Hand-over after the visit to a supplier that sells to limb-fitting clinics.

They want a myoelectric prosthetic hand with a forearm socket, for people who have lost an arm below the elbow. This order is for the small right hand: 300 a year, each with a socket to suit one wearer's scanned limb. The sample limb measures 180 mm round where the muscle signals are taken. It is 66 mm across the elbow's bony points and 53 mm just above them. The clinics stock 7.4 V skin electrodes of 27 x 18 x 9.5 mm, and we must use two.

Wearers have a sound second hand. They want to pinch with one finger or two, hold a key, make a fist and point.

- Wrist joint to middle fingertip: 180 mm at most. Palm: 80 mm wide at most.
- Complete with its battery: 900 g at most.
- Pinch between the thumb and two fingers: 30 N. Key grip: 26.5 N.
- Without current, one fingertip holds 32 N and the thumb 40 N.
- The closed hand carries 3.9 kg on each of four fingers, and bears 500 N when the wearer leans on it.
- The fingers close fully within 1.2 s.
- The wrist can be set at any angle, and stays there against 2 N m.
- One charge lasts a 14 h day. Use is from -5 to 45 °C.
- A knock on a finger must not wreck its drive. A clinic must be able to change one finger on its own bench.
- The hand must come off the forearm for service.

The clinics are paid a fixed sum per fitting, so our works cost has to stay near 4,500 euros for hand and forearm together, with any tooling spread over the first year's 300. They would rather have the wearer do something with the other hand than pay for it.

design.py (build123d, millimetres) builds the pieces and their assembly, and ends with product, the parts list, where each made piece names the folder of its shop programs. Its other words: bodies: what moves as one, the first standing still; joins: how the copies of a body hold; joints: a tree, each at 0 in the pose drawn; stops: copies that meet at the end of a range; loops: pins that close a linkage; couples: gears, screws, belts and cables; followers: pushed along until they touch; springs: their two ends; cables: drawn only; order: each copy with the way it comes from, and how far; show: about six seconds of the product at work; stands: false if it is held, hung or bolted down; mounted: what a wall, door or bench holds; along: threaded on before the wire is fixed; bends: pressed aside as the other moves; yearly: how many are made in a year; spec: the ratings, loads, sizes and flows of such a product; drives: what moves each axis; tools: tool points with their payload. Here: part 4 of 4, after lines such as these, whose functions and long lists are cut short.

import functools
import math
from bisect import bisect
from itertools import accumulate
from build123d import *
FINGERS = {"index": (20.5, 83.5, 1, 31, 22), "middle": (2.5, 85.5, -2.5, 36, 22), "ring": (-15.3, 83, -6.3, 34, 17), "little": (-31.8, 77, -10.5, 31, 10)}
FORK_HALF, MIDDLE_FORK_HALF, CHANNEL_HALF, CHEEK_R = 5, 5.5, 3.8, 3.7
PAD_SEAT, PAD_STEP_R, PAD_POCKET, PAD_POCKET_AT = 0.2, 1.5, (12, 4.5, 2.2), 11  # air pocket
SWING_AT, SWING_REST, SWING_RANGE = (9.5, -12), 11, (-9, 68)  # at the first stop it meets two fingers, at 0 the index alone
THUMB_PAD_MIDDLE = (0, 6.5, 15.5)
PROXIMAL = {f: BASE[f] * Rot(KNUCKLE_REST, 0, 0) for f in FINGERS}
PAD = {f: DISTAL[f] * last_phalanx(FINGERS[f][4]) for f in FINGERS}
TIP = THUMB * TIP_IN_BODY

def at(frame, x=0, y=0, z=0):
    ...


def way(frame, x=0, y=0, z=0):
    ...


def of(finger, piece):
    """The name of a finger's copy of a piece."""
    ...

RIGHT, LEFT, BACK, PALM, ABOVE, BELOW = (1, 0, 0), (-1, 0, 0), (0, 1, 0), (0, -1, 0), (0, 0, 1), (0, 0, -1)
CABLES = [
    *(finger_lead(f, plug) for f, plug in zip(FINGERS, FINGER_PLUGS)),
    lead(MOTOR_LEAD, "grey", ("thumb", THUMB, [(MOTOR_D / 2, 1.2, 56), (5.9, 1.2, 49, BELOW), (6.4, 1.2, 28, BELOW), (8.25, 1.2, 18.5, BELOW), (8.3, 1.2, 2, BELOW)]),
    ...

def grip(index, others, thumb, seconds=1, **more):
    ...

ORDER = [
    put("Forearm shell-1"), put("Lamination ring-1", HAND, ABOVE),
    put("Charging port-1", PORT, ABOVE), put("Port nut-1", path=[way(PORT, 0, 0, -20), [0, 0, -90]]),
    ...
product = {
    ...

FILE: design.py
    "tools": [
        *({"on": of(f, "proximal link"), "at": at(PROXIMAL[f], FORK_HALF, -5, 21), "payload_kg": 3.9} for f in FINGERS),
        {"on": "Thumb pad-1", "at": at(TIP, *THUMB_PAD_MIDDLE), "payload_kg": 2.7}],
    # 7.4 V, 6.8 A with all five bridges chopping at their limit: battery with protection and fuse -> main switch in the charging port, which cuts all drives -> coaxial plug and socket -> board J1, Q1
    # 3.3 V, 40 mA: regulator U1 -> controller, radio, five encoders, Hall switch
    # Motors, held by the shunts to 1.67 A (thumb 1.33 A) and cut off when current and encoder show a stall; each shares a six-core lead with its encoder:
    # little and ring, bridges U3, J2 and J3; middle and index, U4, J4 and J5; thumb, U5, J6
    # Hall switch of the thumb's swing: J7. Two electrodes, 7.4 V, 1 mA: coaxial plug -> J1 -> the controller's converter. The screws lock themselves: no brakes.
    "cables": CABLES,
    "order": ORDER,  # each lead goes in with its unit, and the two gaiters are bonded before the back cover goes on
    "show": [
        grip(31, 0, 9, 0.5), grip(0, 0, 0, 0.4),  # pinch
        {"move": {"thumb swing": SWING_RANGE[0]}, "seconds": 0.2}, grip(33, 0, 10, 0.5, **{"middle knuckle": 36}), grip(0, 0, 0, 0.5, **{"thumb swing": 0}),  # tripod
        grip(76, 76, 0, 0.9), grip(76, 76, 14, 0.4), {"move": {"wrist": -50}, "seconds": 0.6}, grip(76, 76, 0, 0.6, wrist=0), grip(0, 0, 0, 0.9),  # power grip
        {"move": {"thumb swing": SWING_RANGE[1]}, "seconds": 0.6}, grip(55, 70, 23, 0.9),  # key grip
        grip(0, 76, 0, 0.8), grip(0, 0, 0, 0.9), {"move": {"thumb swing": 0}, "seconds": 0.5},  # pointing
    ],
    "spec": {
        "grams": 700,
        "volts": 7.4, "watts": 0.6, "run_hours": 14,  # watts: an estimate of the mean over a day
        "celsius": [-5, 45],
        "loads": [{"on": of("middle", "Finger pad"), "newtons": 32, "way": way(PAD["middle"], *BACK), "at": at(PAD["middle"], 0, -5.5, PAD_POCKET_AT)},
                  {"on": "Thumb pad-1", "newtons": 40, "way": way(TIP, *PALM), "at": at(TIP, *THUMB_PAD_MIDDLE)},
                  {"on": "Chassis-1", "newtons": 500, "way": list(BELOW)}],
    },
    "stands": False,
    "mounted": ["Inner socket-1"],  # worn on the limb, not bolted down
}
